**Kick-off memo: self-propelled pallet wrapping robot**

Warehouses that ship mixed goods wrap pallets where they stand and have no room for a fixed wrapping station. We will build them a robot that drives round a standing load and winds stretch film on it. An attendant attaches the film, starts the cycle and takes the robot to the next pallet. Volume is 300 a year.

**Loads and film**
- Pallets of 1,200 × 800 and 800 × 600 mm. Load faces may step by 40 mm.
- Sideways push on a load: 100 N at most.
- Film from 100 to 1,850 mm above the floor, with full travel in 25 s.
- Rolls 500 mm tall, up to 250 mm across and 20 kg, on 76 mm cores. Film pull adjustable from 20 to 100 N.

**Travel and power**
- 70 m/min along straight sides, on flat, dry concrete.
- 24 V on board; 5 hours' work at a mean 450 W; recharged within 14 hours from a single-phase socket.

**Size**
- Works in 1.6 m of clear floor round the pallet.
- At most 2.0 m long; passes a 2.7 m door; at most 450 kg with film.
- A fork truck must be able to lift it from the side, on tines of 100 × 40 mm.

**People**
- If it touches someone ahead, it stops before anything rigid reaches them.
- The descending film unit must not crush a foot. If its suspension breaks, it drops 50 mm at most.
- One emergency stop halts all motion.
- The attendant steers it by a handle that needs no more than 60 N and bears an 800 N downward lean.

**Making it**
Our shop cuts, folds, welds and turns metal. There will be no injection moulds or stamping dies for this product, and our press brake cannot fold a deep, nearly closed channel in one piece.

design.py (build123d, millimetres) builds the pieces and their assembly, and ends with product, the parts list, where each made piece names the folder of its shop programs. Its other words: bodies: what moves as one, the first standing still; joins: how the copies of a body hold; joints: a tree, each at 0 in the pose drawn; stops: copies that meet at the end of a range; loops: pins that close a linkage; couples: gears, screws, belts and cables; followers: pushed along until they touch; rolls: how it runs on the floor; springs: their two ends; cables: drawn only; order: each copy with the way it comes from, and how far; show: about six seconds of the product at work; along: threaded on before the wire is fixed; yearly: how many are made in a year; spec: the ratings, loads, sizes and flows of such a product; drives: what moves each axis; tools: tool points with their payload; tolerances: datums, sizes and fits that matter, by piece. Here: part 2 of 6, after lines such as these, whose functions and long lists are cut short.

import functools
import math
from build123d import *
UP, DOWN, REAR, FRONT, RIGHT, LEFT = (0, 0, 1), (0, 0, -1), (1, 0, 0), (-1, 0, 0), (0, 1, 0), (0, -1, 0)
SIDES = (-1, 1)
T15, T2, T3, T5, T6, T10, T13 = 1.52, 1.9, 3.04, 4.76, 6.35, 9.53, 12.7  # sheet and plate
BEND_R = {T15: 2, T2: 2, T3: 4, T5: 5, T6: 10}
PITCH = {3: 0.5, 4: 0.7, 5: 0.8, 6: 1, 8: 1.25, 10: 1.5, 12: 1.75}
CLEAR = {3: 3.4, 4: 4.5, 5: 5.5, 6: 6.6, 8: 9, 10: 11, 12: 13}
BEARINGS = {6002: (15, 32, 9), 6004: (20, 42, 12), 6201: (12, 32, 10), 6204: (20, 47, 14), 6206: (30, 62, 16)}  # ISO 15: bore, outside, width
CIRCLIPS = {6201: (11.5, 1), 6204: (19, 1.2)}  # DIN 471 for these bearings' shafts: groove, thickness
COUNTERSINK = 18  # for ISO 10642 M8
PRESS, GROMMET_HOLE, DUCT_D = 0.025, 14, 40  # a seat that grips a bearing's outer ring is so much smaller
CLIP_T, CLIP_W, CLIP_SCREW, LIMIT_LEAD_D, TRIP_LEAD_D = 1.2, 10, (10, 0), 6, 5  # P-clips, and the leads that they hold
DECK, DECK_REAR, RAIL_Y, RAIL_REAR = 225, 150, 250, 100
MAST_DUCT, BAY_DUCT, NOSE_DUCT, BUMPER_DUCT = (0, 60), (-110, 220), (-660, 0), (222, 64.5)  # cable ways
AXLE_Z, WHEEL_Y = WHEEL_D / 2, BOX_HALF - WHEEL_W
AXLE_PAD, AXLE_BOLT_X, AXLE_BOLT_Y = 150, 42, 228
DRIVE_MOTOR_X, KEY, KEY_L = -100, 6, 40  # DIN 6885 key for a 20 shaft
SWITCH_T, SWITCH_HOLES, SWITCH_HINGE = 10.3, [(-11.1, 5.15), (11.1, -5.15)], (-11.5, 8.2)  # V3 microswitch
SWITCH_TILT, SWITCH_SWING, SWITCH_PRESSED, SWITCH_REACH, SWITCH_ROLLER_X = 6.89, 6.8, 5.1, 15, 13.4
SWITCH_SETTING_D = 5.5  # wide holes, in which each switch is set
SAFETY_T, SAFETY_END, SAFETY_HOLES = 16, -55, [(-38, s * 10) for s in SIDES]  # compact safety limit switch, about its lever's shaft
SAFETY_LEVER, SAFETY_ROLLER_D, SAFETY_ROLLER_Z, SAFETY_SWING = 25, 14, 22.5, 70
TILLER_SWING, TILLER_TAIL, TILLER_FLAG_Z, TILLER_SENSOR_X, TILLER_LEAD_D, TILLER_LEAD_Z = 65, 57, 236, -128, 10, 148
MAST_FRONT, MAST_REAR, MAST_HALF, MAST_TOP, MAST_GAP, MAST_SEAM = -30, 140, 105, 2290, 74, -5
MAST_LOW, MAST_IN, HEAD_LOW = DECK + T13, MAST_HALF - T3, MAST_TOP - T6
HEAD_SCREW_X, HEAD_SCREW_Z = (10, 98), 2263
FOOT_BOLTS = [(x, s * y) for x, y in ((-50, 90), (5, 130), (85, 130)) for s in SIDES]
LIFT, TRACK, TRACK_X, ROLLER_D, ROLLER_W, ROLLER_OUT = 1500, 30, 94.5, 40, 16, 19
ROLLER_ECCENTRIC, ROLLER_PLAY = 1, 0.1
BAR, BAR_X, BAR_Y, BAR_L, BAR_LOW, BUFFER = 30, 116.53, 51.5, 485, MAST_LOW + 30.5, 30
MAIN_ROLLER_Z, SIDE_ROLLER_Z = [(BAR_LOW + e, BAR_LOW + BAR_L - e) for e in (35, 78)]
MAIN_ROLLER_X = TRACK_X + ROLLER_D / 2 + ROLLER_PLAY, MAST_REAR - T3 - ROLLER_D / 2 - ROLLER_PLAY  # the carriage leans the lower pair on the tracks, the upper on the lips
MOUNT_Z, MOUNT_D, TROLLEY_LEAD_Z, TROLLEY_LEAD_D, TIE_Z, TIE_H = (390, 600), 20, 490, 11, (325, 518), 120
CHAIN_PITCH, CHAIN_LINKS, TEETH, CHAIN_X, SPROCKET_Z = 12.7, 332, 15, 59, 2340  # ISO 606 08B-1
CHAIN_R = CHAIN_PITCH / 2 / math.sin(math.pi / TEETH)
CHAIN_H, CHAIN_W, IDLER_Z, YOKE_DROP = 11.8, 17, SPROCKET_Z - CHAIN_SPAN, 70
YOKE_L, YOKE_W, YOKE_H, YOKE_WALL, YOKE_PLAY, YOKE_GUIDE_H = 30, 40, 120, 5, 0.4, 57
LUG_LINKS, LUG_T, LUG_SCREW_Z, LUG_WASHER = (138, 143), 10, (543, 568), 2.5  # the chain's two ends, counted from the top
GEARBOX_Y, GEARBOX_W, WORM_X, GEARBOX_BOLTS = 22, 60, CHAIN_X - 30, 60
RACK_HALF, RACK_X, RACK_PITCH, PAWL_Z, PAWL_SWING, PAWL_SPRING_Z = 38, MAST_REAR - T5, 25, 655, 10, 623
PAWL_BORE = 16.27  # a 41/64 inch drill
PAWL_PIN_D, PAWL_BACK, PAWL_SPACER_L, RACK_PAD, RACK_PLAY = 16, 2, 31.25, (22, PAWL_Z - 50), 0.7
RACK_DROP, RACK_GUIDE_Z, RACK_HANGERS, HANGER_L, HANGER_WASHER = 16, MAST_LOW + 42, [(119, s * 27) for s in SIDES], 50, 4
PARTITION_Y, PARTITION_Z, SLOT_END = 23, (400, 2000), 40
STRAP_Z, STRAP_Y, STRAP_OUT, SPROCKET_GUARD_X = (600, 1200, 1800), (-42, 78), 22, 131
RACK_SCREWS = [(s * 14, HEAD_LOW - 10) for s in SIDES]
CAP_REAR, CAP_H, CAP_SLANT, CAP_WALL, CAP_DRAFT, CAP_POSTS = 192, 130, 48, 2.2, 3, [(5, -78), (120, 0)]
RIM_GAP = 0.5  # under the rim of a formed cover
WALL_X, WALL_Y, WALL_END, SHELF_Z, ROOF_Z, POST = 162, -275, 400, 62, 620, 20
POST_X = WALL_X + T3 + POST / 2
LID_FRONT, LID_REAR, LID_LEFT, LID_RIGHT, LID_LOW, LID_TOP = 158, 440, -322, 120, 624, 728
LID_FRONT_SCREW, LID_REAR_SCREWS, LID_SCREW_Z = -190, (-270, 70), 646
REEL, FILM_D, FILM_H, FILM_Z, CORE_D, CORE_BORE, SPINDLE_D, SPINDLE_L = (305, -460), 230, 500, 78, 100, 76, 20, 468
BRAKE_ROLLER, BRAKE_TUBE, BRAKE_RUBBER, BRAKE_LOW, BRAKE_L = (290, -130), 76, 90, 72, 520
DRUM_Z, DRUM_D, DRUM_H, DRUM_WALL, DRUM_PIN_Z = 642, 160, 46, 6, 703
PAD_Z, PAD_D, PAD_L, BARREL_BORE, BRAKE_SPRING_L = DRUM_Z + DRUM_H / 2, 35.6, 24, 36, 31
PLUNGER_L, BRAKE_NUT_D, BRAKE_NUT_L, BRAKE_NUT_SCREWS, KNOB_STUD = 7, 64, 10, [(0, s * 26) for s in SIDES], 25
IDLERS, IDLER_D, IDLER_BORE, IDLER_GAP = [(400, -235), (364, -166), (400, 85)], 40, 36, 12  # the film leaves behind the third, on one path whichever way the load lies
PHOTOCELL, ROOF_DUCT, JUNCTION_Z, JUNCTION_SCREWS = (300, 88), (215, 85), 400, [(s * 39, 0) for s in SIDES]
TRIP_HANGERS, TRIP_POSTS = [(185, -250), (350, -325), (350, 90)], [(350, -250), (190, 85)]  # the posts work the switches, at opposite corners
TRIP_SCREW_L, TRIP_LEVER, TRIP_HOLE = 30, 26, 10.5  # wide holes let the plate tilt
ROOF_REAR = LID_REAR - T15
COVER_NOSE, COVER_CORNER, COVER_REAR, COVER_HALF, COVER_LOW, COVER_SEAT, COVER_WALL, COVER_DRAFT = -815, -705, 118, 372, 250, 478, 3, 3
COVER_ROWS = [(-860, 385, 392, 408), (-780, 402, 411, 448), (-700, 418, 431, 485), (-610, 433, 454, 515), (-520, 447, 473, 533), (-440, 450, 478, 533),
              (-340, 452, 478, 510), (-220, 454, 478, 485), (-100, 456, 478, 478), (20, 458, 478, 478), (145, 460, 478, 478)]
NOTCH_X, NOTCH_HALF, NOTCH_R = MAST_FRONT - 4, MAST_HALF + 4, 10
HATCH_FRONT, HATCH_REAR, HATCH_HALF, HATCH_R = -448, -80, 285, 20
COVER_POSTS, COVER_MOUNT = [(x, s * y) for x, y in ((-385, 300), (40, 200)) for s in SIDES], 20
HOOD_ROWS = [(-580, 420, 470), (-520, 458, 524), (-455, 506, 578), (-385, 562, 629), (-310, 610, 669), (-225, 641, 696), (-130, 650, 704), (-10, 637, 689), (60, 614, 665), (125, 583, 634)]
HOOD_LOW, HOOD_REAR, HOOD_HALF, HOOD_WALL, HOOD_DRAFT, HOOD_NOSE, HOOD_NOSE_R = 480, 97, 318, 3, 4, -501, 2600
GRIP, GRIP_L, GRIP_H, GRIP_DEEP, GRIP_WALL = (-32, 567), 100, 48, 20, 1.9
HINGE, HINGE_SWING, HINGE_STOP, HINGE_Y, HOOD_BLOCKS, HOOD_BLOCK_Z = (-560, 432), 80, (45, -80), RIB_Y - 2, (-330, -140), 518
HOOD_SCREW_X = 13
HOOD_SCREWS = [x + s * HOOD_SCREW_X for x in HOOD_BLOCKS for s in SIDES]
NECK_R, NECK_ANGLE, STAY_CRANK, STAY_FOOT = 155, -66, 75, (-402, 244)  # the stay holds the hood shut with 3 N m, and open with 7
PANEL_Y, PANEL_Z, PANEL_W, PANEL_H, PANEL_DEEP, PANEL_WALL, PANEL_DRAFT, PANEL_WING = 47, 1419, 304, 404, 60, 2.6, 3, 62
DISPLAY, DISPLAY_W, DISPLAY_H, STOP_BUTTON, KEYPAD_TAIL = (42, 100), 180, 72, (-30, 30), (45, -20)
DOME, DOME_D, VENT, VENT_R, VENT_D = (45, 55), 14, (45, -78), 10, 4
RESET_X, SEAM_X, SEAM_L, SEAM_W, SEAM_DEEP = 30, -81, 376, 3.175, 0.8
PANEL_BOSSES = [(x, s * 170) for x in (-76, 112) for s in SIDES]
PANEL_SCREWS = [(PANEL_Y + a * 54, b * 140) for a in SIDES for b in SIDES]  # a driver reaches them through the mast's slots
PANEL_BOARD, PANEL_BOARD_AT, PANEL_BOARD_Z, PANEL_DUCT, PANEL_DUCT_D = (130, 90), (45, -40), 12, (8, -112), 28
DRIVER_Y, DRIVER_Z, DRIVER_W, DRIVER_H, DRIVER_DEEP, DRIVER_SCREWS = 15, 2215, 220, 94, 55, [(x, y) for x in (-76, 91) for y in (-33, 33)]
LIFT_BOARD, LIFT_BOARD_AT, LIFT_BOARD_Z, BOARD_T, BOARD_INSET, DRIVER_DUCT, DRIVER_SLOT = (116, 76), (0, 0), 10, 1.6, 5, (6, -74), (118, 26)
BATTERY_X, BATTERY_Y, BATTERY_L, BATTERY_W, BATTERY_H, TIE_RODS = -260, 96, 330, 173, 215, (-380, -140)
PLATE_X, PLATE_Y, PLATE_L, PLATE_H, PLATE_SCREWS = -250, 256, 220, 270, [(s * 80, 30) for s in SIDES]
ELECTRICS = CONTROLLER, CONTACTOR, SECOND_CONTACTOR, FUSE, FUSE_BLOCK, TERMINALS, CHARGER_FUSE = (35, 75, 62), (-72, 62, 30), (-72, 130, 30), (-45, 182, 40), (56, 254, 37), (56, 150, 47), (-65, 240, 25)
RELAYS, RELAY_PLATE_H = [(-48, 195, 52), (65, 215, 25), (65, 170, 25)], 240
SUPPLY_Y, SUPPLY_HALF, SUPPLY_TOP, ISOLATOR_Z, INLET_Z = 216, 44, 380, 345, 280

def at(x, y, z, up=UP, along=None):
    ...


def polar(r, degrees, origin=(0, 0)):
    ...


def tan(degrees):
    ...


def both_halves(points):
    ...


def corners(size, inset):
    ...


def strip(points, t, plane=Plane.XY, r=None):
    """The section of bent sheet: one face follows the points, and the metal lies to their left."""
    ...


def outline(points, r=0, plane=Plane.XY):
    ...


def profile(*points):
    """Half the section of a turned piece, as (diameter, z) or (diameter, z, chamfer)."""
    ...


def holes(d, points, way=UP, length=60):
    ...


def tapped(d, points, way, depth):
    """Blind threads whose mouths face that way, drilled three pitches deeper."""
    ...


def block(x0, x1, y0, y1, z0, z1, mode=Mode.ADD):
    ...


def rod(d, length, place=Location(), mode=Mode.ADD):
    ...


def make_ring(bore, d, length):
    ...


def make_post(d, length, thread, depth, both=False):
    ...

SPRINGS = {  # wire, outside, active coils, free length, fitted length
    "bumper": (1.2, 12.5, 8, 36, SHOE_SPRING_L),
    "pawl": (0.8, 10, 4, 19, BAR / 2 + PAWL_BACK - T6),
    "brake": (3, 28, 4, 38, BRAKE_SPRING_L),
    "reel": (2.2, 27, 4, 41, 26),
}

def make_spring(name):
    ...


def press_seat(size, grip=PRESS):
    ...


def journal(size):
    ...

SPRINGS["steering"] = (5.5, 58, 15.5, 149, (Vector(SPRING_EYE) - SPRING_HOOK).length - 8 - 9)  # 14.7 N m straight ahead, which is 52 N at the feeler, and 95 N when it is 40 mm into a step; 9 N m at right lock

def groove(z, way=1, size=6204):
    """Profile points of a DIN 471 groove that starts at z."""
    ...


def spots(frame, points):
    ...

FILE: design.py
def make_mast_side():  # the whole channel is too deep for the brake: this side is welded on
    with BuildPart() as side:
        extrude(strip([(MAST_REAR, MAST_GAP), (MAST_REAR, MAST_HALF), (MAST_SEAM, MAST_HALF)], T3, Plane.XY.offset(MAST_LOW)), MAST_TOP - MAST_LOW)
        holes(CLEAR[6], [(x, MAST_HALF, HEAD_SCREW_Z) for x in HEAD_SCREW_X], RIGHT)
    return side.part


def make_mast_foot():
    with BuildPart() as foot:
        extrude(outline(both_halves([(-68, 150), (105, 150), (DECK_REAR, 115)]), 8), T13)
        holes(CLEAR[10], FOOT_BOLTS)
        holes(DUCT_D, [MAST_DUCT])
        holes(CLEAR[8], [(CHAIN_X, 0)])
        holes(8, [(BAR_X, s * BAR_Y) for s in SIDES])
    return foot.part


def make_yoke_guide():  # a pair of them keeps the idler in the chain's plane
    with BuildPart() as guide:
        half = YOKE_L / 2 + 3
        extrude(outline([(-half, 0), (half, 0), (half, YOKE_GUIDE_H), (-half, YOKE_GUIDE_H)], 2), T6)
    return guide.part


def make_track():
    with BuildPart() as track:
        with BuildSketch():
            RectangleRounded(TRACK, TRACK, 4)
            RectangleRounded(TRACK - 4, TRACK - 4, 2, mode=Mode.SUBTRACT)
        extrude(amount=2000)
    return track.part


def make_cable_strap():  # keeps the leads off the chain, and takes their ties
    with BuildPart() as strap:
        left, right = STRAP_Y
        extrude(strip([(0, right + 18), (0, right), (STRAP_OUT - T2, right), (STRAP_OUT - T2, left), (0, left), (0, left - 18)], T2), 10, both=True)
    return strap.part


def make_partition():  # keeps the carriage's hanging leads off the chain
    with BuildPart() as sheet:
        front = MAST_FRONT + T3 + STRAP_OUT
        extrude(strip([(front, PARTITION_Y + 16), (front, PARTITION_Y), (TRACK_X, PARTITION_Y)], T15, Plane.XY.offset(PARTITION_Z[0])), PARTITION_Z[1] - PARTITION_Z[0])
    return sheet.part


def make_rack_block():  # guides the rack's foot
    with BuildPart() as bar:
        block(-20, 0, -10, 10, MAST_LOW, RACK_GUIDE_Z + 10)
        holes(6, [(0, 0, RACK_GUIDE_Z)], REAR)
    return bar.part


def make_rack_hanger():
    with BuildPart() as bar:
        block(RACK_X - 25, RACK_X, -35, 35, HEAD_LOW - 20, HEAD_LOW)
        tapped(6, [(RACK_X, y, z) for y, z in RACK_SCREWS], REAR, 14)
        holes(6, [(x, y, HEAD_LOW) for x, y in RACK_HANGERS])
    return bar.part


LIMIT_Y = -(BAR_Y - MOUNT_D / 2 - SWITCH_REACH)
UPPER_LIMIT = at(MAST_REAR, LIMIT_Y, MOUNT_Z[1] + LIFT - SWITCH_ROLLER_X, REAR, UP)
LOWER_LIMIT = at(MAST_REAR + SWITCH_T, LIMIT_Y, MOUNT_Z[0] + SWITCH_ROLLER_X, FRONT, DOWN)
LIMIT_DUCT, LIMIT_LOOP = (-26, 276), (-120, 2215)
LIMIT_CLIPS = [at(MAST_REAR, y, z, REAR, UP) * Rot(0, 0, turn) for y, z, turn in ((-62, 2149, 20), (-55, 2252, -90))]  # keep the upper limit's lead flat on the mast, clear of the carriage


def make_catch_rack():  # closes the mast's back, and takes the pawl if the chain fails
    with BuildPart() as rack:
        block(-RACK_HALF, RACK_HALF, MAST_LOW + RACK_DROP, MAST_TOP, 0, T5)
        for ends in ((MAST_LOW + RACK_DROP, MOUNT_Z[0] - SLOT_END), (MOUNT_Z[1] + LIFT + SLOT_END, MAST_TOP)):  # the slots are shut beside the sprockets, a finger's room past the spacers
            block(1 - MAST_GAP, MAST_GAP - 1, *ends, 0, T5)
        with BuildSketch():
            with Locations(*[(0, PAWL_Z - 41 + k * RACK_PITCH) for k in range(LIFT // RACK_PITCH)]):
                RectangleRounded(14, 18, 2)
            with Locations((0, RACK_GUIDE_Z + RACK_DROP / 2)):
                SlotCenterToCenter(RACK_DROP, CLEAR[8], rotation=90)
        extrude(amount=T5, mode=Mode.SUBTRACT)
        holes(CLEAR[6], RACK_SCREWS)
        holes(GROMMET_HOLE, [LIMIT_DUCT])
        holes(4, [p[1:] for clip in LIMIT_CLIPS for p in spots(clip, [CLIP_SCREW])])
        holes(SWITCH_SETTING_D, [p[1:] for p in spots(UPPER_LIMIT, SWITCH_HOLES) + spots(LOWER_LIMIT, SWITCH_HOLES)])
    return rack.part


HEAD_DUCT, HEAD_HALF, GUARD_DUCT_Z = (0, -55), MAST_IN - 0.3, 32


def make_head_plate():
    with BuildPart() as head:
        extrude(outline(both_halves([(MAST_FRONT + T3 + 0.5, HEAD_HALF), (RACK_X, HEAD_HALF)]), 6), T6)
        with BuildSketch():
            with Locations(*[(CHAIN_X + s * CHAIN_R, 0) for s in SIDES]):
                RectangleRounded(22, 23, 3)
        extrude(amount=T6, mode=Mode.SUBTRACT)
        holes(65, [(WORM_X, GEARBOX_Y + GEARBOX_W / 2 + 2)])
        holes(12.5, [(CHAIN_X, 0)])
        holes(GROMMET_HOLE, [HEAD_DUCT])
        holes(CLEAR[8], RACK_HANGERS)
        holes(8, [(BAR_X, s * BAR_Y) for s in SIDES])
    return head.part


def make_head_cheek():
    with BuildPart() as cheek:
        block(HEAD_SCREW_X[0] - 18, HEAD_SCREW_X[1] + 18, HEAD_SCREW_Z - 15, HEAD_LOW, 0, T10)
        holes(6, [(x, HEAD_SCREW_Z) for x in HEAD_SCREW_X])
    return cheek.part


def gearbox_bolts():
    return corners((GEARBOX_BOLTS, GEARBOX_BOLTS), 0)


def make_motor_plate():
    with BuildPart() as plate:
        block(-50, 50, MAST_TOP - SPROCKET_Z, 45, 0, T6)
        with BuildSketch():
            with Locations((0, 30)):
                SlotCenterToCenter(60, 26, rotation=90)  # the output shaft drops in here
        extrude(amount=T6, mode=Mode.SUBTRACT)
        holes(CLEAR[6], gearbox_bolts())
    return plate.part


def make_sprocket_guard():  # shuts off the cap's open overhang
    with BuildPart() as guard:
        extrude(outline([(-99, 0), (99, 0), (93, CAP_H - 8), (-93, CAP_H - 8)], 4), T3)
        holes(GROMMET_HOLE, [(HEAD_DUCT[1], GUARD_DUCT_Z)])
    return guard.part


def make_cap_post():
    return make_post(14, RIM_GAP + CAP_H - CAP_WALL, 5, 12)


def cap_body(wall, low=0):  # its walls have draft for the forming tool
    with BuildPart() as cap:
        inset = wall + low * tan(CAP_DRAFT)
        with BuildSketch(Plane.XY.offset(low)):
            with Locations(((MAST_FRONT + CAP_REAR) / 2, 0)):
                Rectangle(CAP_REAR - MAST_FRONT - 2 * inset, 2 * (MAST_HALF - inset))
        extrude(amount=CAP_H - wall - low, taper=CAP_DRAFT)
        fillet([e for e in cap.edges() if e.center().Z > 1], 10 - wall)
    return cap.part


def make_mast_cap():
    with BuildPart() as cap:
        add(cap_body(0))
        add(cap_body(CAP_WALL), mode=Mode.SUBTRACT)
        extrude(outline([(MAST_REAR, 0), (CAP_REAR, 0), (CAP_REAR, CAP_SLANT)], plane=Plane.XZ), MAST_HALF, both=True, mode=Mode.SUBTRACT)
        holes(CLEAR[5], [(x, y, CAP_H) for x, y in CAP_POSTS])
    return cap.part


def make_idler_yoke():  # a slice of box tube, drawn down by the tension screw
    with BuildPart() as yoke:
        with BuildSketch(Plane.YZ):
            with Locations((0, YOKE_H / 2 - YOKE_DROP)):
                RectangleRounded(YOKE_W, YOKE_H, 1.5 * YOKE_WALL)
                RectangleRounded(YOKE_W - 2 * YOKE_WALL, YOKE_H - 2 * YOKE_WALL, 0.5 * YOKE_WALL, mode=Mode.SUBTRACT)
        extrude(amount=YOKE_L / 2, both=True)
        holes(12.2, [(0, 0, 0)], RIGHT)
        holes(8, [(0, 0, -YOKE_DROP)], UP, 20)  # the screw's head bears the pull; the thread only locks it
        holes(20, [(0, 0, YOKE_H - YOKE_DROP)], UP, 20)  # for the screw and its socket
    return yoke.part


# ---- Trolley

def make_trolley_bar():
    with BuildPart() as bar:
        block(-BAR / 2, BAR / 2, -BAR / 2, BAR / 2, BAR_LOW, BAR_LOW + BAR_L)
        holes(CLEAR[8], [(x - BAR_X, 0, z) for x, z in zip(MAIN_ROLLER_X, MAIN_ROLLER_Z)], RIGHT)
        with Locations(*[at(BAR / 2, 0, z, REAR) for z in SIDE_ROLLER_Z]):
            CounterSinkHole(CLEAR[8] / 2, COUNTERSINK / 2, BAR, 90)
        holes(8, [(0, 0, z) for z in MOUNT_Z], REAR)
        holes(TROLLEY_LEAD_D, [(0, 0, TROLLEY_LEAD_Z)], REAR)
        holes(PAWL_PIN_D - 0.03, [(0, 0, PAWL_Z)], RIGHT)  # grips the dowel
    return bar.part


TIE_X = BAR_X - BAR / 2


def make_trolley_tie():
    with BuildPart() as tie:
        block(BAR / 2 - BAR_Y, BAR_Y - BAR / 2, 0, TIE_H, 0, T6)
        holes(4, [(0, PAWL_SPRING_Z - TIE_Z[1])])
        holes(CLEAR[6], [(0, z - TIE_Z[1]) for z in LUG_SCREW_Z])
    return tie.part


def make_chain_lug():  # two connecting links join the chain's ends to it at the mast's open back; then it is screwed to the tie
    with BuildPart() as lug:
        top, low = [SPROCKET_Z - k * CHAIN_PITCH for k in LUG_LINKS]
        block(TIE_X - 20, TIE_X, -LUG_T / 2, LUG_T / 2, low - 6, top + 6)
        holes(4.5, [(CHAIN_X + CHAIN_R, 0, z) for z in (top, low)], RIGHT)
        holes(6, [(TIE_X, 0, z) for z in LUG_SCREW_Z], REAR)
    return lug.part


def make_roller():
    with BuildPart() as roller:
        seat, width = press_seat(6201, 0.08)
        revolve(profile((27, -ROLLER_W / 2), (ROLLER_D, -ROLLER_W / 2, 1.5), (ROLLER_D, ROLLER_W / 2, 1.5), (seat, ROLLER_W / 2, 0.5), (seat, -width / 2), (27, -width / 2)))
    return roller.part


def roller_pin_blank():
    with BuildPart() as blank:
        seat, width = journal(6201), BEARINGS[6201][2]
        revolve(profile((0, -ROLLER_OUT), (30, -ROLLER_OUT, 0.5), (30, -ROLLER_W / 2 - 0.6, 0.5), (18, -ROLLER_W / 2 - 0.6), (18, -width / 2, 0.3),  # the flange keeps the roller on its bearing
                        (seat, -width / 2), *groove(width / 2 + 0.1, size=6201), (seat, ROLLER_W / 2, 0.4), (0, ROLLER_W / 2)))
    return blank.part


# Set in the mast, through its open back and before the rack goes on: a tommy bar turns the pin, and its screw is locked from between the bars, or from behind
def make_roller_pin():  # eccentric
    blank = roller_pin_blank()
    with BuildPart() as pin:
        add(blank)
        tapped(8, [(ROLLER_ECCENTRIC, 0, -ROLLER_OUT)], DOWN, 12)
        for a in (105, 180, 255):
            holes(4, [(*polar(15, a), 4.5 - ROLLER_OUT)], (*polar(1, a), 0), 13)
    return pin.part


def make_pawl():  # its shoe rides on the taut chain; a slack chain lets the tooth into the rack, and the heel onto the tie
    with BuildPart() as pawl:
        shoe = CHAIN_X + CHAIN_R + CHAIN_H / 2 - BAR_X
        extrude(outline([(PAWL_BACK, -50), (15, -52), (15, -47), (11, -30), (16, -6), (16, 6), (12, 14), (-10, 50), (shoe, 50), (shoe, 32), (-15, 14), (-15, -14.7), (PAWL_BACK, -14.7)], 1), T10)
        holes(PAWL_BORE, [(0, 0)])
    return pawl.part


def make_rack_roller():  # with the pad behind it, keeps the long rack at its distance from the pawl
    with BuildPart() as roller:
        d = 2 * round(RACK_X - RACK_PLAY - BAR_X)
        revolve(profile((PAWL_BORE, 0), (d, 0, 1), (d, PAWL_SPACER_L, 1), (PAWL_BORE, PAWL_SPACER_L)))
    return roller.part


def make_rack_pad():
    with BuildPart() as pad:
        length = WALL_X - MAST_REAR - RACK_PLAY
        revolve(profile((0, 0), (20, 0, 0.5), (20, length, 2), (0, length)))
        tapped(6, [(0, 0, 0)], DOWN, 15)
    return pad.part


def make_pawl_spring():
    return make_spring("pawl")


# ---- Film carriage

TRIP_CLIP = at(WALL_X + T3, TRIP_POSTS[0][1] + SAFETY_ROLLER_Z - SAFETY_T / 2, 150, REAR, RIGHT)  # keeps the left trip switch's lead off the brake roller


def make_carriage_wall():
    with BuildPart() as wall:
        extrude(strip([(WALL_X, 100), (WALL_X, WALL_Y), (WALL_END, WALL_Y)], T3, Plane.XY.offset(SHELF_Z)), ROOF_Z - SHELF_Z)
        holes(CLEAR[8], [(WALL_X, s * BAR_Y, z) for s in SIDES for z in MOUNT_Z], REAR)
        holes(TROLLEY_LEAD_D + 1, [(WALL_X, BAR_Y, TROLLEY_LEAD_Z)], REAR)
        holes(4, [(WALL_X, y, JUNCTION_Z + z) for z, y in JUNCTION_SCREWS] + spots(TRIP_CLIP, [CLIP_SCREW]), REAR)
        holes(CLEAR[6], [(WALL_X, *RACK_PAD)], REAR)
    return wall.part


SHELF = [(WALL_X, 110), (WALL_X, -545), (335, -545), (395, -480), (420, -260), (420, 110)]


def make_carriage_shelf():
    with BuildPart() as shelf:
        extrude(outline(SHELF, 6), T6)
        holes(CLEAR[8], IDLERS + [BRAKE_ROLLER])
        holes(TRIP_HOLE, TRIP_HANGERS + TRIP_POSTS)
        holes(CLEAR[10], [REEL])
    return shelf.part


def make_trip_plate():  # a foot lifts it with 30 N; at the worst edge a switch opens after 10 of its 23.6 mm, and the lift stops in 6 more
    with BuildPart() as plate:
        extrude(outline(SHELF, 6), T5)
        holes(6.1, TRIP_HANGERS + TRIP_POSTS)
        holes(24, IDLERS + [BRAKE_ROLLER, REEL])  # for the heads under the shelf
    return plate.part


TRIP_SWITCH = polar(-SAFETY_LEVER, -TRIP_LEVER, (0, SHELF_Z + 0.7 * 8 + SAFETY_ROLLER_D / 2))  # its roller lies on the screw's head


def make_switch_bracket():
    with BuildPart() as bracket:
        x = SAFETY_HOLES[0][0]
        block(x - 18, x + 18, SHELF_Z - TRIP_SWITCH[1], 20, -T5, 0)
        holes(CLEAR[4], SAFETY_HOLES)
    return bracket.part


def make_carriage_post():
    with BuildPart() as post:
        block(-POST / 2, POST / 2, -POST / 2, POST / 2, SHELF_Z, ROOF_Z)
        holes(CLEAR[8], [(0, 0, z) for z in MOUNT_Z], REAR)
        holes(TROLLEY_LEAD_D, [(0, 0, TROLLEY_LEAD_Z)], REAR)
        tapped(8, [(0, 0, ROOF_Z)], UP, 14)
    return post.part


def make_carriage_spacer():  # reaches through the mast's slot, and works the limit switches
    return make_ring(CLEAR[8], MOUNT_D, WALL_X - BAR_X - BAR / 2)


UNIT_BOLTS = [(BRAKE_ROLLER[0], BRAKE_ROLLER[1] + s * 45) for s in SIDES]  # UCFL204
PHOTOCELL_SCREWS = [(s * 21, 0) for s in SIDES]


def make_carriage_roof():
    with BuildPart() as roof:
        front, middle = LID_FRONT + T15, (LID_LEFT + LID_RIGHT) / 2
        section = strip([(front, ROOF_Z + 42), (front, ROOF_Z), (ROOF_REAR, ROOF_Z), (ROOF_REAR, ROOF_Z + 80)], T5, Plane.XZ.offset(-middle))
        extrude(section, (LID_RIGHT - LID_LEFT) / 2 - 7, both=True)
        holes(CLEAR[8], [(x, y, ROOF_Z) for x, y in IDLERS + [(POST_X, s * BAR_Y) for s in SIDES]])
        holes(30, [(*BRAKE_ROLLER, ROOF_Z)])
        holes(GROMMET_HOLE, [(*ROOF_DUCT, ROOF_Z)])
        holes(CLEAR[10], [(x, y, ROOF_Z) for x, y in UNIT_BOLTS])
        holes(4, [(PHOTOCELL[0] + x, PHOTOCELL[1] + y, ROOF_Z) for x, y in PHOTOCELL_SCREWS])
        holes(5, [(front, LID_FRONT_SCREW, LID_SCREW_Z)] + [(ROOF_REAR, y, LID_SCREW_Z) for y in LID_REAR_SCREWS], REAR, 20)
        holes(BARREL_BORE, [(ROOF_REAR, BRAKE_ROLLER[1], PAD_Z)], REAR, 20)
        holes(5, [(ROOF_REAR, BRAKE_ROLLER[1] + y, PAD_Z) for _, y in BRAKE_NUT_SCREWS], REAR, 20)
        with BuildSketch(Plane.XY.offset(ROOF_Z)):
            with Locations(*[(BRAKE_ROLLER[0] - x, BRAKE_ROLLER[1]) for x in (45, 63, 81)]):
                SlotOverall(100, 10, rotation=90)  # air for the drum
        extrude(amount=T5, mode=Mode.SUBTRACT)
    return roof.part


def make_carriage_lid():
    with BuildPart() as lid:
        edge, x, y = BEND_R[T15] + T15 + 0.5, (LID_FRONT + LID_REAR) / 2, (LID_LEFT + LID_RIGHT) / 2
        extrude(strip([(LID_REAR, LID_LOW), (LID_REAR, LID_TOP), (LID_FRONT, LID_TOP), (LID_FRONT, LID_LOW)], T15, Plane.XZ.offset(-y)), LID_RIGHT - y - edge, both=True)
        extrude(strip([(LID_RIGHT, LID_LOW), (LID_RIGHT, LID_TOP), (LID_LEFT, LID_TOP), (LID_LEFT, LID_LOW)], T15, Plane.YZ.offset(x)), LID_REAR - x - edge, both=True)
        for s in SIDES:  # the end flanges widen to close the corners
            for face in (LID_LEFT, LID_RIGHT - T15):
                block(x, x + s * (LID_REAR - x), face, face + T15, LID_LOW, LID_TOP - edge - 1)
            for face in (LID_FRONT, LID_REAR - T15):
                block(face, face + T15, y, y + s * (LID_RIGHT - y - T15 - 0.5), LID_LOW, LID_TOP - edge - 1)
        holes(CLEAR[5], [(LID_FRONT, LID_FRONT_SCREW, LID_SCREW_Z)] + [(LID_REAR, y, LID_SCREW_Z) for y in LID_REAR_SCREWS], REAR)
        holes(BRAKE_NUT_D + 2, [(LID_REAR, BRAKE_ROLLER[1], PAD_Z)], REAR)
        with BuildSketch(Plane.XZ.offset(-LID_RIGHT)):
            with Locations(*[(x + s * 85, LID_TOP - 40) for s in SIDES]):
                with GridLocations(16, 0, 5, 1):
                    SlotOverall(50, 8, rotation=90)  # vents
        extrude(amount=T15, mode=Mode.SUBTRACT)
        holes(24, [(PHOTOCELL[0], LID_RIGHT, ROOF_Z + T5 + 28)], RIGHT)
    return lid.part


def make_brake_tube():
    return make_ring(BRAKE_TUBE - 6, BRAKE_TUBE, BRAKE_L)


def make_brake_rubber():
    return make_ring(BRAKE_TUBE + 0.1, BRAKE_RUBBER, BRAKE_L - 10)


def make_roller_plug():
    with BuildPart() as plug:
        seat, width = press_seat(6004, 0.012)
        revolve(profile((seat, -2, 0.5), (BRAKE_TUBE, -2, 0.5), (BRAKE_TUBE, 0), (BRAKE_TUBE - 6.3, 0), (BRAKE_TUBE - 6.3, 18, 1), (34, 18), (34, width - 2), (seat, width - 2)))
    return plug.part


JOURNAL_Z = BRAKE_LOW + BRAKE_L + 2 - BEARINGS[6004][2]


def make_roller_journal():
    with BuildPart() as shaft:
        _, seat, width = BEARINGS[6004]
        top = DRUM_PIN_Z + 9 - JOURNAL_Z
        revolve(profile((0, 0), (seat - 0.1, 0, 0.5), (seat - 0.1, width, 0.5), (journal(6204), width), (journal(6204), top, 1), (4, top), (0, top - 3.5)))
        holes(6, [(0, 0, DRUM_PIN_Z - JOURNAL_Z)], RIGHT)
    return shaft.part


def make_roller_stub():
    with BuildPart() as stub:
        seat, width = journal(6004), BEARINGS[6004][2]
        low = BRAKE_LOW - 2 - SHELF_Z
        revolve(profile((8, 0), (26, 0, 0.5), (26, low, 0.3), (seat, low), (seat, low + width, 0.8), (8, low + width)))
    return stub.part


def make_brake_drum():
    with BuildPart() as drum:
        top, web, inside = DRUM_PIN_Z + 9 - DRUM_Z, DRUM_H - DRUM_WALL, DRUM_D - 2 * DRUM_WALL
        revolve(profile((inside, 0, 0.5), (DRUM_D, 0, 1), (DRUM_D, DRUM_H, 1), (36, DRUM_H), (36, top, 1), (20.03, top, 0.5), (20.03, web, 0.5), (inside, web)))
        holes(20, [(*polar(50, a), DRUM_H) for a in range(0, 360, 60)])
        holes(6, [(0, 0, DRUM_PIN_Z - DRUM_Z)], RIGHT)
    return drum.part


PAD_X = BRAKE_ROLLER[0] + DRUM_D / 2
PLUNGER_X = PAD_X + PAD_L + BRAKE_SPRING_L
KNOB_X, PAD_HOLLOW = PLUNGER_X + PLUNGER_L + KNOB_STUD, 2.5
KNOB_IN, KNOB_OUT = [travel / PITCH[8] * 360 for travel in (KNOB_X - ROOF_REAR - BRAKE_NUT_L, ROOF_REAR - PLUNGER_X - PLUNGER_L)]  # the film is pulled with 115 N, and with 15


def make_brake_barrel():
    return make_ring(BARREL_BORE, BARREL_BORE + 6, ROOF_REAR - T5 - PAD_X - 5)


def make_brake_nut():  # with it off, plunger, spring and pad come out at the back
    with BuildPart() as nut:
        revolve(profile((8, 0), (BRAKE_NUT_D, 0, 0.5), (BRAKE_NUT_D, BRAKE_NUT_L, 1), (8, BRAKE_NUT_L)))
        holes(CLEAR[5], BRAKE_NUT_SCREWS)
    return nut.part


def brake_pad_blank():
    with BuildPart() as blank:
        revolve(profile((0, -PAD_HOLLOW), (PAD_D, -PAD_HOLLOW), (PAD_D, PAD_L, 0.5), (0, PAD_L)))
        tapped(5, [(0, 0, PAD_L)], UP, 8)  # a screw draws it out
    return blank.part


def make_brake_pad():  # hollowed to the drum
    blank = brake_pad_blank()
    with BuildPart() as pad:
        add(blank)
        holes(DRUM_D, [(0, 0, -DRUM_D / 2)], REAR)
    return pad.part


def make_brake_plunger():
    with BuildPart() as plunger:
        revolve(profile((0, -6), (21, -6, 1), (21, 0), (PAD_D, 0, 0.5), (PAD_D, PLUNGER_L, 0.5), (0, PLUNGER_L)))
    return plunger.part


def make_brake_spring():
    return make_spring("brake")


IDLER_L = ROOF_Z - SHELF_Z - 2 * IDLER_GAP - 1.6  # over its bearings; a rubber washer takes up the rest
SPIGOT_D = IDLER_BORE - 0.3  # slips into the tube as it is drawn


def make_idler_shaft():
    return make_post(BEARINGS[6002][0], ROOF_Z - SHELF_Z, 8, 18, both=True)


def make_idler_tube():
    return make_ring(IDLER_BORE, IDLER_D, IDLER_L - 4)


def make_idler_sleeve():  # between the inner rings
    return make_ring(16, 20, IDLER_L - 2 * BEARINGS[6002][2])


def make_idler_cap():
    with BuildPart() as cap:
        seat, width = press_seat(6002)
        revolve(profile((seat, 0, 0.4), (IDLER_D, 0, 0.4), (IDLER_D, 2), (SPIGOT_D, 2), (SPIGOT_D, 20, 1), (25, 20), (25, width), (seat, width)))
    return cap.part


HUB_LOW, HUB_L, HUB_SPIGOT, HUB_D, HUB_CONE = SHELF_Z + 4, 55, 20, CORE_BORE - 0.6, 8  # for a 76 film core
HUB_TOP, HUB_BORE = SHELF_Z + SPINDLE_L - SPRINGS["reel"][4] - 3, SPINDLE_D + 0.5
REEL_TUBE_L = HUB_TOP - HUB_LOW - 2 * HUB_L
REEL_SCREW_Z = (HUB_SPIGOT / 2, REEL_TUBE_L - HUB_SPIGOT / 2)


def make_reel_spindle():
    return make_post(SPINDLE_D, SPINDLE_L, 10, 22, both=True)


def make_reel_spring():
    return make_spring("reel")

def make_lower_hub():  # its cone wedges in the core; the roll and the reel spring press its rim on the thrust washer, which holds the film back with 12 N, full or empty
    with BuildPart() as hub:
        seat, end, slope = FILM_Z - HUB_LOW, HUB_L + HUB_SPIGOT, 2 * tan(HUB_CONE)
        foot = CORE_BORE + (seat - 3) * slope
        revolve(profile((40, 0), (60, 0, 0.5), (60, 2), (foot, 2), (foot, 3), (HUB_D, seat + (CORE_BORE - HUB_D) / slope), (HUB_D, HUB_L, 8),
                        (SPIGOT_D, HUB_L), (SPIGOT_D, end, 1), (HUB_BORE, end, 0.5), (HUB_BORE, 1, 0.5), (40, 1)))
        holes(3, [(SPIGOT_D / 2, 0, HUB_L + HUB_SPIGOT / 2)], REAR, 20)
    return hub.part


def make_upper_hub():
    with BuildPart() as hub:
        end = HUB_L + HUB_SPIGOT
        revolve(profile((HUB_BORE, 0, 0.5), (HUB_D - 24, 0), (HUB_D, 24), (HUB_D, HUB_L, 2), (SPIGOT_D, HUB_L), (SPIGOT_D, end, 1), (HUB_BORE, end, 0.5)))
        holes(3, [(SPIGOT_D / 2, 0, HUB_L + HUB_SPIGOT / 2)], REAR, 20)
    return hub.part


def make_reel_tube():
    with BuildPart() as tube:
        add(make_ring(IDLER_BORE, IDLER_D, REEL_TUBE_L))
        holes(CLEAR[3], [(IDLER_D / 2, 0, z) for z in REEL_SCREW_Z], REAR, 10)
    return tube.part


# ---- Covers: vacuum-formed ABS, trimmed on the router

def crown(lines):
    return Face.make_surface_from_array_of_points([[Vector(p) for p in line] for line in lines], tol=0.05, min_deg=3, max_deg=3)


def beneath(face, wall, steps=40):
    """The face moved down by one wall."""
    def point(u, v):
        normal = face.normal_at(u, v)
        return face.position_at(u, v) - normal * math.copysign(wall, normal.Z)
    return crown([[point(i / steps, j / steps) for i in range(steps + 1)] for j in range(steps + 1)]) if wall else face


def domed(plan, rim, low, draft, top, edge, wall):
    """A drafted body on its plan at the rim, closed by the top face with a rounded edge; with a wall, the room inside it."""
    inset = wall / math.cos(math.radians(draft))
    walls = Solid.make_loft([(Pos(0, 0, z) * plan(inset + (z - rim) * tan(draft))).face().outer_wire() for z in (low, top.bounding_box().max.Z + 5)], ruled=True)
    body = min(walls.split(beneath(top, wall), Keep.ALL), key=lambda s: s.center().Z)
    return body.fillet(edge - wall, max(body.faces(), key=lambda f: f.center().Z).edges())


def cover_plan(nose, corner, half, rear, front_r, rear_r, inset):
    radius = (half ** 2 + (corner - nose) ** 2) / 2 / (corner - nose)
    x, y = nose + radius - math.sqrt((radius - inset) ** 2 - (half - inset) ** 2), half - inset
    with BuildSketch() as plan:
        with BuildLine():
            ThreePointArc((x, -y), (nose + inset, 0), (x, y))
            Polyline(*both_halves([(x, y), (rear - inset, y)]))
        make_face()
        fillet(plan.vertices().group_by(Axis.X)[0], front_r - inset)
        fillet(plan.vertices().group_by(Axis.X)[-1], rear_r - inset)
    return plan.sketch


def notch_round_mast():
    with BuildSketch() as notch:
        with Locations((NOTCH_X + 200, 0)):
            RectangleRounded(400, 2 * NOTCH_HALF, NOTCH_R)
    extrude(notch.sketch, 800, mode=Mode.SUBTRACT)


@functools.cache
def cover_top():
    def line(x, edge, seat, top):
        side = [(400, edge - (seat - edge) * 0.8), (365, edge), (345, (edge + seat) / 2 + 1), (322, seat - 0.5), (305, seat), (285, seat + (top - seat) * 0.02),
                (260, seat + (top - seat) * 0.2), (200, seat + (top - seat) * 0.54), (100, seat + (top - seat) * 0.89)]
        return [(x, -y, z) for y, z in side] + [(x, 0, top)] + [(x, y, z) for y, z in side[::-1]]
    return crown([line(*row) for row in COVER_ROWS])


@functools.cache
def cover_body(wall, low=COVER_LOW):
    return domed(functools.partial(cover_plan, COVER_NOSE, COVER_CORNER, COVER_HALF, COVER_REAR, 50, 30), COVER_LOW, low, COVER_DRAFT, cover_top(), 10, wall)


def make_body_cover():
    shell = cover_body(0) - cover_body(COVER_WALL)
    with BuildPart() as cover:
        add(shell)
        with BuildSketch(Plane.XY.offset(COVER_SEAT - 20)):
            with Locations(((HATCH_FRONT + HATCH_REAR) / 2, 0)):
                RectangleRounded(HATCH_REAR - HATCH_FRONT, 2 * HATCH_HALF, HATCH_R)
        extrude(amount=100, mode=Mode.SUBTRACT)
        notch_round_mast()
        with BuildSketch(Plane.YZ.offset(COVER_REAR)):
            with Locations((SUPPLY_Y, COVER_LOW)):
                RectangleRounded(2 * SUPPLY_HALF, 2 * (SUPPLY_TOP - COVER_LOW), NOTCH_R)  # for main switch and mains inlet
        extrude(amount=-20, mode=Mode.SUBTRACT)
        holes(9, [(x, y, COVER_SEAT) for x, y in COVER_POSTS])  # wide, so that the plastic can grow
    return cover.part


@functools.cache
def hood_top():
    return crown([[(x, y, top - (top - side) * (y / 300) ** 2) for y in range(-360, 361, 90)] for x, side, top in HOOD_ROWS])


@functools.cache
def hood_body(wall):
    return domed(functools.partial(cover_plan, -560, -550, HOOD_HALF, HOOD_REAR, 45, 42), HOOD_LOW, 380, HOOD_DRAFT, hood_top(), 18, wall)


def hood_side(x, z, side, inward=0):
    """On the hood's side wall, z pointing out of it."""
    y = HOOD_HALF - inward - (z - HOOD_LOW) * tan(HOOD_DRAFT)
    return at(x, side * y, z, (0, side, tan(HOOD_DRAFT)), REAR)


def make_hood():
    shell = hood_body(0) - hood_body(HOOD_WALL)
    with BuildPart() as hood:
        add(shell)
        with BuildSketch(Plane.XY.offset(HOOD_LOW)):
            with Locations((HOOD_NOSE + HOOD_NOSE_R, 0)):
                Circle(HOOD_NOSE_R)  # the front edge follows the body cover's crown
        extrude(amount=300, mode=Mode.INTERSECT)
        with BuildSketch(Plane.XZ):
            with Locations(GRIP):
                RectangleRounded(GRIP_L, GRIP_H, NOTCH_R)
        extrude(amount=HOOD_HALF, both=True, mode=Mode.SUBTRACT)
        notch_round_mast()
    return hood.part


def grip_body(wall):
    with BuildPart() as cup:
        with BuildSketch():
            Rectangle(GRIP_L + 2 * wall, GRIP_H + 2 * wall)
        extrude(amount=GRIP_DEEP + wall, taper=8)
        fillet([e for e in cup.edges() if e.center().Z > 1], 7 + wall)
    return cup.part


def make_hood_grip():
    outer, inner = grip_body(GRIP_WALL), grip_body(0)
    with BuildPart() as grip:
        block(-GRIP_L / 2 - 10, GRIP_L / 2 + 10, -GRIP_H / 2 - 10, GRIP_H / 2 + 10, 0, GRIP_WALL)
        add(outer)
        add(inner, mode=Mode.SUBTRACT)
    return grip.part


HOOD_BLOCK_L = HOOD_HALF - HOOD_WALL / math.cos(math.radians(HOOD_DRAFT)) - (HOOD_BLOCK_Z - HOOD_LOW) * tan(HOOD_DRAFT) - HINGE_Y - 0.03


def make_hood_block():  # bonded into the hood
    with BuildPart() as bar:
        lean = 15 * tan(HOOD_DRAFT)
        extrude(outline([(0, -15), (HOOD_BLOCK_L + lean, -15), (HOOD_BLOCK_L - lean, 15), (0, 15)], plane=Plane.YZ), 25, both=True)
        holes(6, [(s * HOOD_SCREW_X, 0, 0) for s in SIDES], RIGHT, 24)  # for brass inserts
    return bar.part


def make_hood_arm():  # a swan neck that lifts the hood clear of the cover; the ends of its slot are the stops
    with BuildPart() as arm:
        r, stop = HINGE_STOP
        high, end = HOOD_BLOCK_Z - HINGE[1], HOOD_BLOCKS[1] + 28 - HINGE[0]
        with BuildSketch():
            Circle(15)
            SlotArc(Edge.make_circle(r, start_angle=stop - HINGE_SWING, end_angle=stop + 19), 30)
            Polygon((0, 0), polar(r, stop - HINGE_SWING), polar(r, stop - HINGE_SWING / 2), polar(r, stop + 19), align=None)
            with Locations(Location(polar(NECK_R / 2, NECK_ANGLE), NECK_ANGLE)):
                SlotCenterToCenter(NECK_R, 22)
            SlotArc(Edge.make_circle(NECK_R, start_angle=NECK_ANGLE, end_angle=math.degrees(math.asin(high / NECK_R))), 22)
            start = math.sqrt(NECK_R ** 2 - high ** 2)
            with Locations(((start + end) / 2, high - 4)):
                SlotCenterToCenter(end - start, 30)
            with Locations(*[(x - HINGE[0], high + 10) for x in HOOD_SCREWS]):
                SlotCenterToCenter(20, CLEAR[5], rotation=90, mode=Mode.SUBTRACT)  # the hood is hung in by its screws, which are tightened with it open
            SlotArc(Edge.make_circle(r, start_angle=stop - HINGE_SWING, end_angle=stop), 10.1, mode=Mode.SUBTRACT)
        extrude(amount=T5)
        holes(8.2, [(0, 0)])
    return arm.part


# ---- Panel, lift driver and battery bay

def panel_body(wall, low=0):
    with BuildPart() as case:
        inset = wall + low * tan(PANEL_DRAFT)
        with BuildSketch(Plane.XY.offset(low)):
            Rectangle(PANEL_W - 2 * inset, PANEL_H - 2 * inset)
        extrude(amount=PANEL_DEEP - wall - low, taper=PANEL_DRAFT)
        split(bisect_by=Plane((PANEL_WING - PANEL_W / 2, 0, PANEL_DEEP), z_dir=(-tan(12), 0, 1)).offset(-wall), keep=Keep.BOTTOM)
        fillet([e for e in case.edges() if e.center().Z > 1], 7 - wall)
    return case.part


DISPLAY_WINDOW, TAIL_SLOT = (DISPLAY_W - 24, DISPLAY_H - 22, 5), (32, 8)
STOP_SEAT = at(STOP_BUTTON[0], PANEL_H / 2 - STOP_BUTTON[1] * tan(PANEL_DRAFT), STOP_BUTTON[1], (0, 1, tan(PANEL_DRAFT)), REAR)
PANEL_VENTS = [VENT] + [polar(VENT_R, a, VENT) for a in range(0, 360, 60)]
RESET_SEAT = Pos(RESET_X - STOP_BUTTON[0], 0, 0) * STOP_SEAT


def make_panel_case():
    shell = panel_body(0) - panel_body(PANEL_WALL)
    with BuildPart() as case:
        add(shell)
        with BuildSketch(Plane.XY.offset(PANEL_DEEP)):
            with Locations(DISPLAY):
                RectangleRounded(*DISPLAY_WINDOW)
            with Locations(KEYPAD_TAIL):
                SlotOverall(*TAIL_SLOT)
        extrude(amount=-10, mode=Mode.SUBTRACT)
        with BuildSketch(Plane.XY.offset(PANEL_DEEP)):
            with Locations((SEAM_X, 0)):
                SlotCenterToCenter(SEAM_L, SEAM_W, rotation=90)  # the seam beside the wing
        extrude(amount=-SEAM_DEEP, mode=Mode.SUBTRACT)
        holes(VENT_D, [(x, y, PANEL_DEEP) for x, y in PANEL_VENTS], UP, 20)
        for seat in (STOP_SEAT, RESET_SEAT):
            rod(22.5, 20, seat * Pos(0, 0, -10), Mode.SUBTRACT)  # IEC 60947-5-1 hole for a 22 button
    return case.part


def make_panel_boss():  # bonded into the case
    with BuildPart() as boss:
        rod(16, RIM_GAP + PANEL_DEEP - PANEL_WALL - T6 - 0.03)
        holes(3.8, [(0, 0)], UP, 40)
    return boss.part


def make_button_plate():  # bonded under the case's top, it spreads a blow on the stop button
    with BuildPart() as plate:
        with BuildSketch():
            RectangleRounded(80, 44, 4)
        extrude(amount=T2)
        holes(22.5, [(0, 0)])
    return plate.part


def panel_board_holes():
    return [(PANEL_BOARD_AT[0] + x, PANEL_BOARD_AT[1] + y) for x, y in corners(PANEL_BOARD, BOARD_INSET)]


def make_panel_back():
    with BuildPart() as back:
        with BuildSketch():
            RectangleRounded(PANEL_W - 8, PANEL_H - 8, 5)
        extrude(amount=T6)
        holes(5, PANEL_SCREWS)
        holes(5.2, PANEL_BOSSES)
        holes(4.2, panel_board_holes())
        holes(PANEL_DUCT_D, [PANEL_DUCT])
    return back.part


def make_board(size):
    with BuildPart() as board:
        with BuildSketch():
            Rectangle(*size)
        extrude(amount=BOARD_T)
        holes(3.2, corners(size, BOARD_INSET))
    return board.part


def make_panel_board():
    return make_board(PANEL_BOARD)


def make_lift_board():
    return make_board(LIFT_BOARD)


DRIVER_WINDOW = (-12, 0, 104, 50)


def make_driver_frame():
    with BuildPart() as frame:
        x, lip = DRIVER_W / 2, DRIVER_W / 2 - 44
        extrude(strip([(lip + 14, 0), (x, 0), (x, DRIVER_DEEP), (-x, DRIVER_DEEP), (-x, 0), (-lip, 0)], T2, Plane.XZ), DRIVER_H / 2, both=True)
        block(-52, 98, -DRIVER_H / 2 - 44, 0, DRIVER_DEEP - T2, DRIVER_DEEP)  # the apron over the leads
        with BuildSketch(Plane.XY.offset(DRIVER_DEEP)):
            with Locations(DRIVER_WINDOW[:2]):
                RectangleRounded(*DRIVER_WINDOW[2:], 3)
            with Locations((60, 2)):
                SlotOverall(68, 8, rotation=90)
            with Locations((86, 0)):
                RectangleRounded(16, 44, 3)
        extrude(amount=-T2, mode=Mode.SUBTRACT)
        holes(CLEAR[3], DRIVER_SCREWS, UP, 10)
        holes(9, [(x, y, DRIVER_DEEP) for x, y in DRIVER_SCREWS + [(-40, -80), (50, -72), (-14, -38)]], UP, 10)
        with BuildSketch(Plane.YZ.offset(-DRIVER_W)):
            with Locations(*[(y, DRIVER_DEEP / 2) for y in (-28, -14, 0, 14, 28)]):
                SlotOverall(28, 6, rotation=90)  # vents
        extrude(amount=2 * DRIVER_W, mode=Mode.SUBTRACT)
    return frame.part


def make_driver_window():
    with BuildPart() as pane:
        with BuildSketch():
            RectangleRounded(DRIVER_WINDOW[2] + 10, DRIVER_WINDOW[3] + 6, 8)
        extrude(amount=2)
    return pane.part


def make_battery_tray():
    with BuildPart() as tray:
        x, y, edge = BATTERY_L / 2 + T2 + 3, BATTERY_Y + BATTERY_W / 2 + T2 + 3, BEND_R[T2] + T2 + 0.5
        extrude(strip([(-x, 50), (-x, 0), (x, 0), (x, 50)], T2, Plane.XZ), y - edge, both=True)
        extrude(strip([(-y, 50), (-y, 0), (y, 0), (y, 50)], T2, Plane.YZ), x - edge, both=True)
        holes(CLEAR[8], [(rod_x - BATTERY_X, 0) for rod_x in TIE_RODS])
    return tray.part


def make_battery_clamp():
    with BuildPart() as clamp:
        extrude(strip([(-35, 20), (-35, 0), (35, 0), (35, 20)], T3, Plane.YZ), 145, both=True)
        holes(CLEAR[8], [(x - BATTERY_X, 0) for x in TIE_RODS])
    return clamp.part


def make_electrics_plate(parts=ELECTRICS, high=PLATE_H):
    with BuildPart() as plate:
        extrude(strip([(0, high), (0, 0), (45, 0)], T6, Plane.YZ), PLATE_L / 2, both=True)
        holes(CLEAR[6], PLATE_SCREWS)
        holes(4, [(x + s * half, 0, z) for x, z, half in parts for s in SIDES], RIGHT)
    return plate.part


def make_relay_plate():
    return make_electrics_plate(RELAYS, RELAY_PLATE_H)


# ---- Bought parts

HEADS = {  # across, high, key
    "ISO4762": {3: (5.5, 3, 2.5), 4: (7, 4, 3), 5: (8.5, 5, 4), 6: (10, 6, 5), 8: (13, 8, 6), 10: (16, 10, 8), 12: (18, 12, 10)},
    "ISO7380": {3: (5.7, 1.65, 2), 4: (7.6, 2.2, 2.5), 5: (9.5, 2.75, 3), 6: (10.5, 3.3, 4), 8: (14, 4.4, 5)},
    "ISO4017": {5: (8, 3.5, 0), 6: (10, 4, 0), 8: (13, 5.3, 0), 10: (16, 6.4, 0), 12: (18, 7.5, 0)},
    "ISO10642": {8: (17.92, 4.96, 5)},
    "TAPPING": {4.8: (9.1, 3.9, 3)},
}


def hexagon(across, z, high, mode=Mode.ADD):
    with BuildSketch(Plane.XY.offset(z)) as six:
        RegularPolygon(across / 2, 6, major_radius=False)
    extrude(six.sketch, high, mode=mode)


@functools.cache
def screw(name):
    kind, size = name.split()
    d, length = map(float, size.lstrip("M").split("x"))
    across, high, key = HEADS[kind][d]
    with BuildPart() as bolt:
        shank = [(0, -length), (d, -length, min(0.6, d * 0.12)), (d, 0)]
        if kind == "ISO4017":
            revolve(profile(*shank, (0, 0)))
            hexagon(across, 0, high)
        elif kind == "ISO10642":
            revolve(profile(*shank[:2], (d, -high), (across, 0), (0, 0)))
            hexagon(key, -high * 0.6, high, Mode.SUBTRACT)
        else:
            head = [(across, high, high / 10)] if kind == "ISO4762" else [(across, high * 0.15), (across * 0.85, high * 0.55), (across * 0.5, high)]
            revolve(profile(*shank, (across, 0), *head, (0, high)))
            hexagon(key, high * 0.45, high, Mode.SUBTRACT)
    return bolt.part


def set_screw(d, length):
    with BuildPart() as grub:
        revolve(profile((0, -length), (d, -length, 0.6), (d, 0), (0, 0)))
        hexagon(d / 2, -2.5, 2.5, Mode.SUBTRACT)
    return grub.part


def nut(d, across, high):
    with BuildPart() as body:
        hexagon(across, 0, high)
        holes(d, [(0, 0)])
    return body.part


def lock_nut(d, across, high):  # ISO 7040
    with BuildPart() as body:
        add(nut(d, across, high))
        revolve(profile((d, high), (across * 0.94, high), (across * 0.94, high + 0.3 * d, d / 9), (d, high + 0.3 * d)))
    return body.part


def shoulder_screw(d, length, thread, reach):  # ISO 7379
    with BuildPart() as bolt:
        revolve(profile((0, -reach), (thread, -reach, 0.6), (thread, 0), (d, 0), (d, length), (d * 1.6, length), (d * 1.6, length + d * 0.7, 0.5), (0, length + d * 0.7)))
        hexagon(d / 2, length + d * 0.3, d, Mode.SUBTRACT)
    return bolt.part


def bearing_ring(size, outer):
    bore, d, width = BEARINGS[size]
    race = bore + 0.32 * (d - bore)
    return make_ring(race + 0.6, d, width) if outer else make_ring(bore, race, width)


def flanged_bush(bore, length, flange):  # oversize until it is pressed in
    with BuildPart() as bush:
        revolve(profile((bore + 0.06, 1), (flange, 1), (flange, 0), (bore + 2.06, 0), (bore + 2.06, 1 - length, 0.5), (bore + 0.06, 1 - length)))
    return bush.part


def circlip(size):
    floor, t = CIRCLIPS[size]
    with BuildPart() as clip:
        with BuildSketch():
            with Locations((0, 0.4)):
                Circle(floor / 2 + 2.1)
            with Locations((0, -floor / 2 - 1)):
                Rectangle(10, 4.4)
            Circle(floor / 2, mode=Mode.SUBTRACT)
            with Locations((0, -floor / 2)):
                Rectangle(3, 8, mode=Mode.SUBTRACT)
        extrude(amount=t)
        holes(1.7, [(s * 3.2, -floor / 2 - 1.4) for s in SIDES])
    return clip.part


def parallel_key(length, mode=Mode.ADD, z=0):
    """DIN 6885 A, lying along z in a 20 shaft, toward +x."""
    with BuildSketch(Plane.YZ.offset(6.5)) as seat:
        with Locations((0, z)):
            SlotOverall(length, KEY, rotation=90)
    extrude(seat.sketch, KEY, mode=mode)


def make_key(length):
    with BuildPart() as key:
        parallel_key(length)
    return key.part


def rubber_buffer(d, high, thread, stud, socket=0):
    with BuildPart() as buffer:
        revolve(profile((0, -stud), (thread, -stud, 0.6), (thread, 0), (d, 0), (d, high, 1), (0, high)))
        if socket:
            rod(thread, socket, Pos(0, 0, high - socket), Mode.SUBTRACT)
    return buffer.part


GROMMETS = {"Plate grommet": (GROMMET_HOLE, T6), "Sheet grommet": (GROMMET_HOLE, T5), "Mast grommet": (GROMMET_HOLE, T3), "Nose grommet": (GROMMET_HOLE, T13), "Bogie grommet": (GROMMET_HOLE, T10), "Tiller grommet": (TILLER_LEAD_D, 5),
            "Deck grommet": (DUCT_D, T10), "Foot grommet": (DUCT_D, T10 + T13), "Panel grommet": (PANEL_DUCT_D, T3 + T6)}


def grommet(name):
    hole, t = GROMMETS[name]
    with BuildPart() as ring:
        lip = min(3, hole / 5)
        bore, d, rim = hole - lip, hole + 2 * lip, lip / 2
        revolve(profile((bore, rim), (d, rim, 0.5), (d, 0), (hole, 0), (hole, -t), (d, -t), (d, -t - rim, 0.5), (bore, -t - rim)))
    return ring.part


def p_clip(d):  # the lead runs along y, over the origin
    with BuildPart() as clip:
        r = d / 2 + CLIP_T
        with BuildSketch(Plane.XZ):
            Rectangle(CLIP_SCREW[0] + CLIP_W / 2, 2 * CLIP_T, align=Align.MIN)
            with Locations((0, r)):
                Circle(r)
                Circle(d / 2, mode=Mode.SUBTRACT)
        extrude(amount=CLIP_W / 2, both=True)
        holes(CLEAR[4], [CLIP_SCREW])
    return clip.part


def make_edge_trim():
    with BuildPart() as trim:
        for z, high, grow in ((0, 1.5, 6), (-T3, T3, 0), (-T3 - 1.5, 1.5, 6)):
            with BuildSketch(Plane.XY.offset(z)):
                SlotOverall(*[size + grow for size in DRIVER_SLOT])
                SlotOverall(*[size - 3 for size in DRIVER_SLOT], mode=Mode.SUBTRACT)
            extrude(amount=high)
    return trim.part


def make_axle_gearbox():
    with BuildPart() as case:
        for y, length, grow in ((-195, 120, 0), (-128, 14, 8)):  # the case, and the flange between its halves
            with BuildSketch(Plane.XZ.offset(-y - length)):
                Circle(70 + grow)
                with Locations((DRIVE_MOTOR_X / 2, 0)):
                    SlotCenterToCenter(-DRIVE_MOTOR_X, 2 * (54 + grow))
            extrude(amount=length)
        rod(42, 536, at(0, -268, 0, RIGHT))
        rod(62, 70, at(0, -75, 0, RIGHT))
        for s in SIDES:
            y = s * AXLE_BOLT_Y
            block(-58, 58, y - 18, y + 18, AXLE_PAD - AXLE_Z - 16, AXLE_PAD - AXLE_Z)
            block(-24, 24, y - 18, y + 18, 0, AXLE_PAD - AXLE_Z)
            holes(CLEAR[10], [(a * AXLE_BOLT_X, y, 20) for a in SIDES])
            rod(25.06, 100, at(0, s * 195, 0, (0, s, 0)), Mode.SUBTRACT)
    return case.part


def make_drive_motor():
    with BuildPart() as motor:
        revolve(profile((0, 0), (106, 0), (106, 14), (100, 14), (100, 170), (106, 170), (106, 185, 3), (0, 185)))
    return motor.part
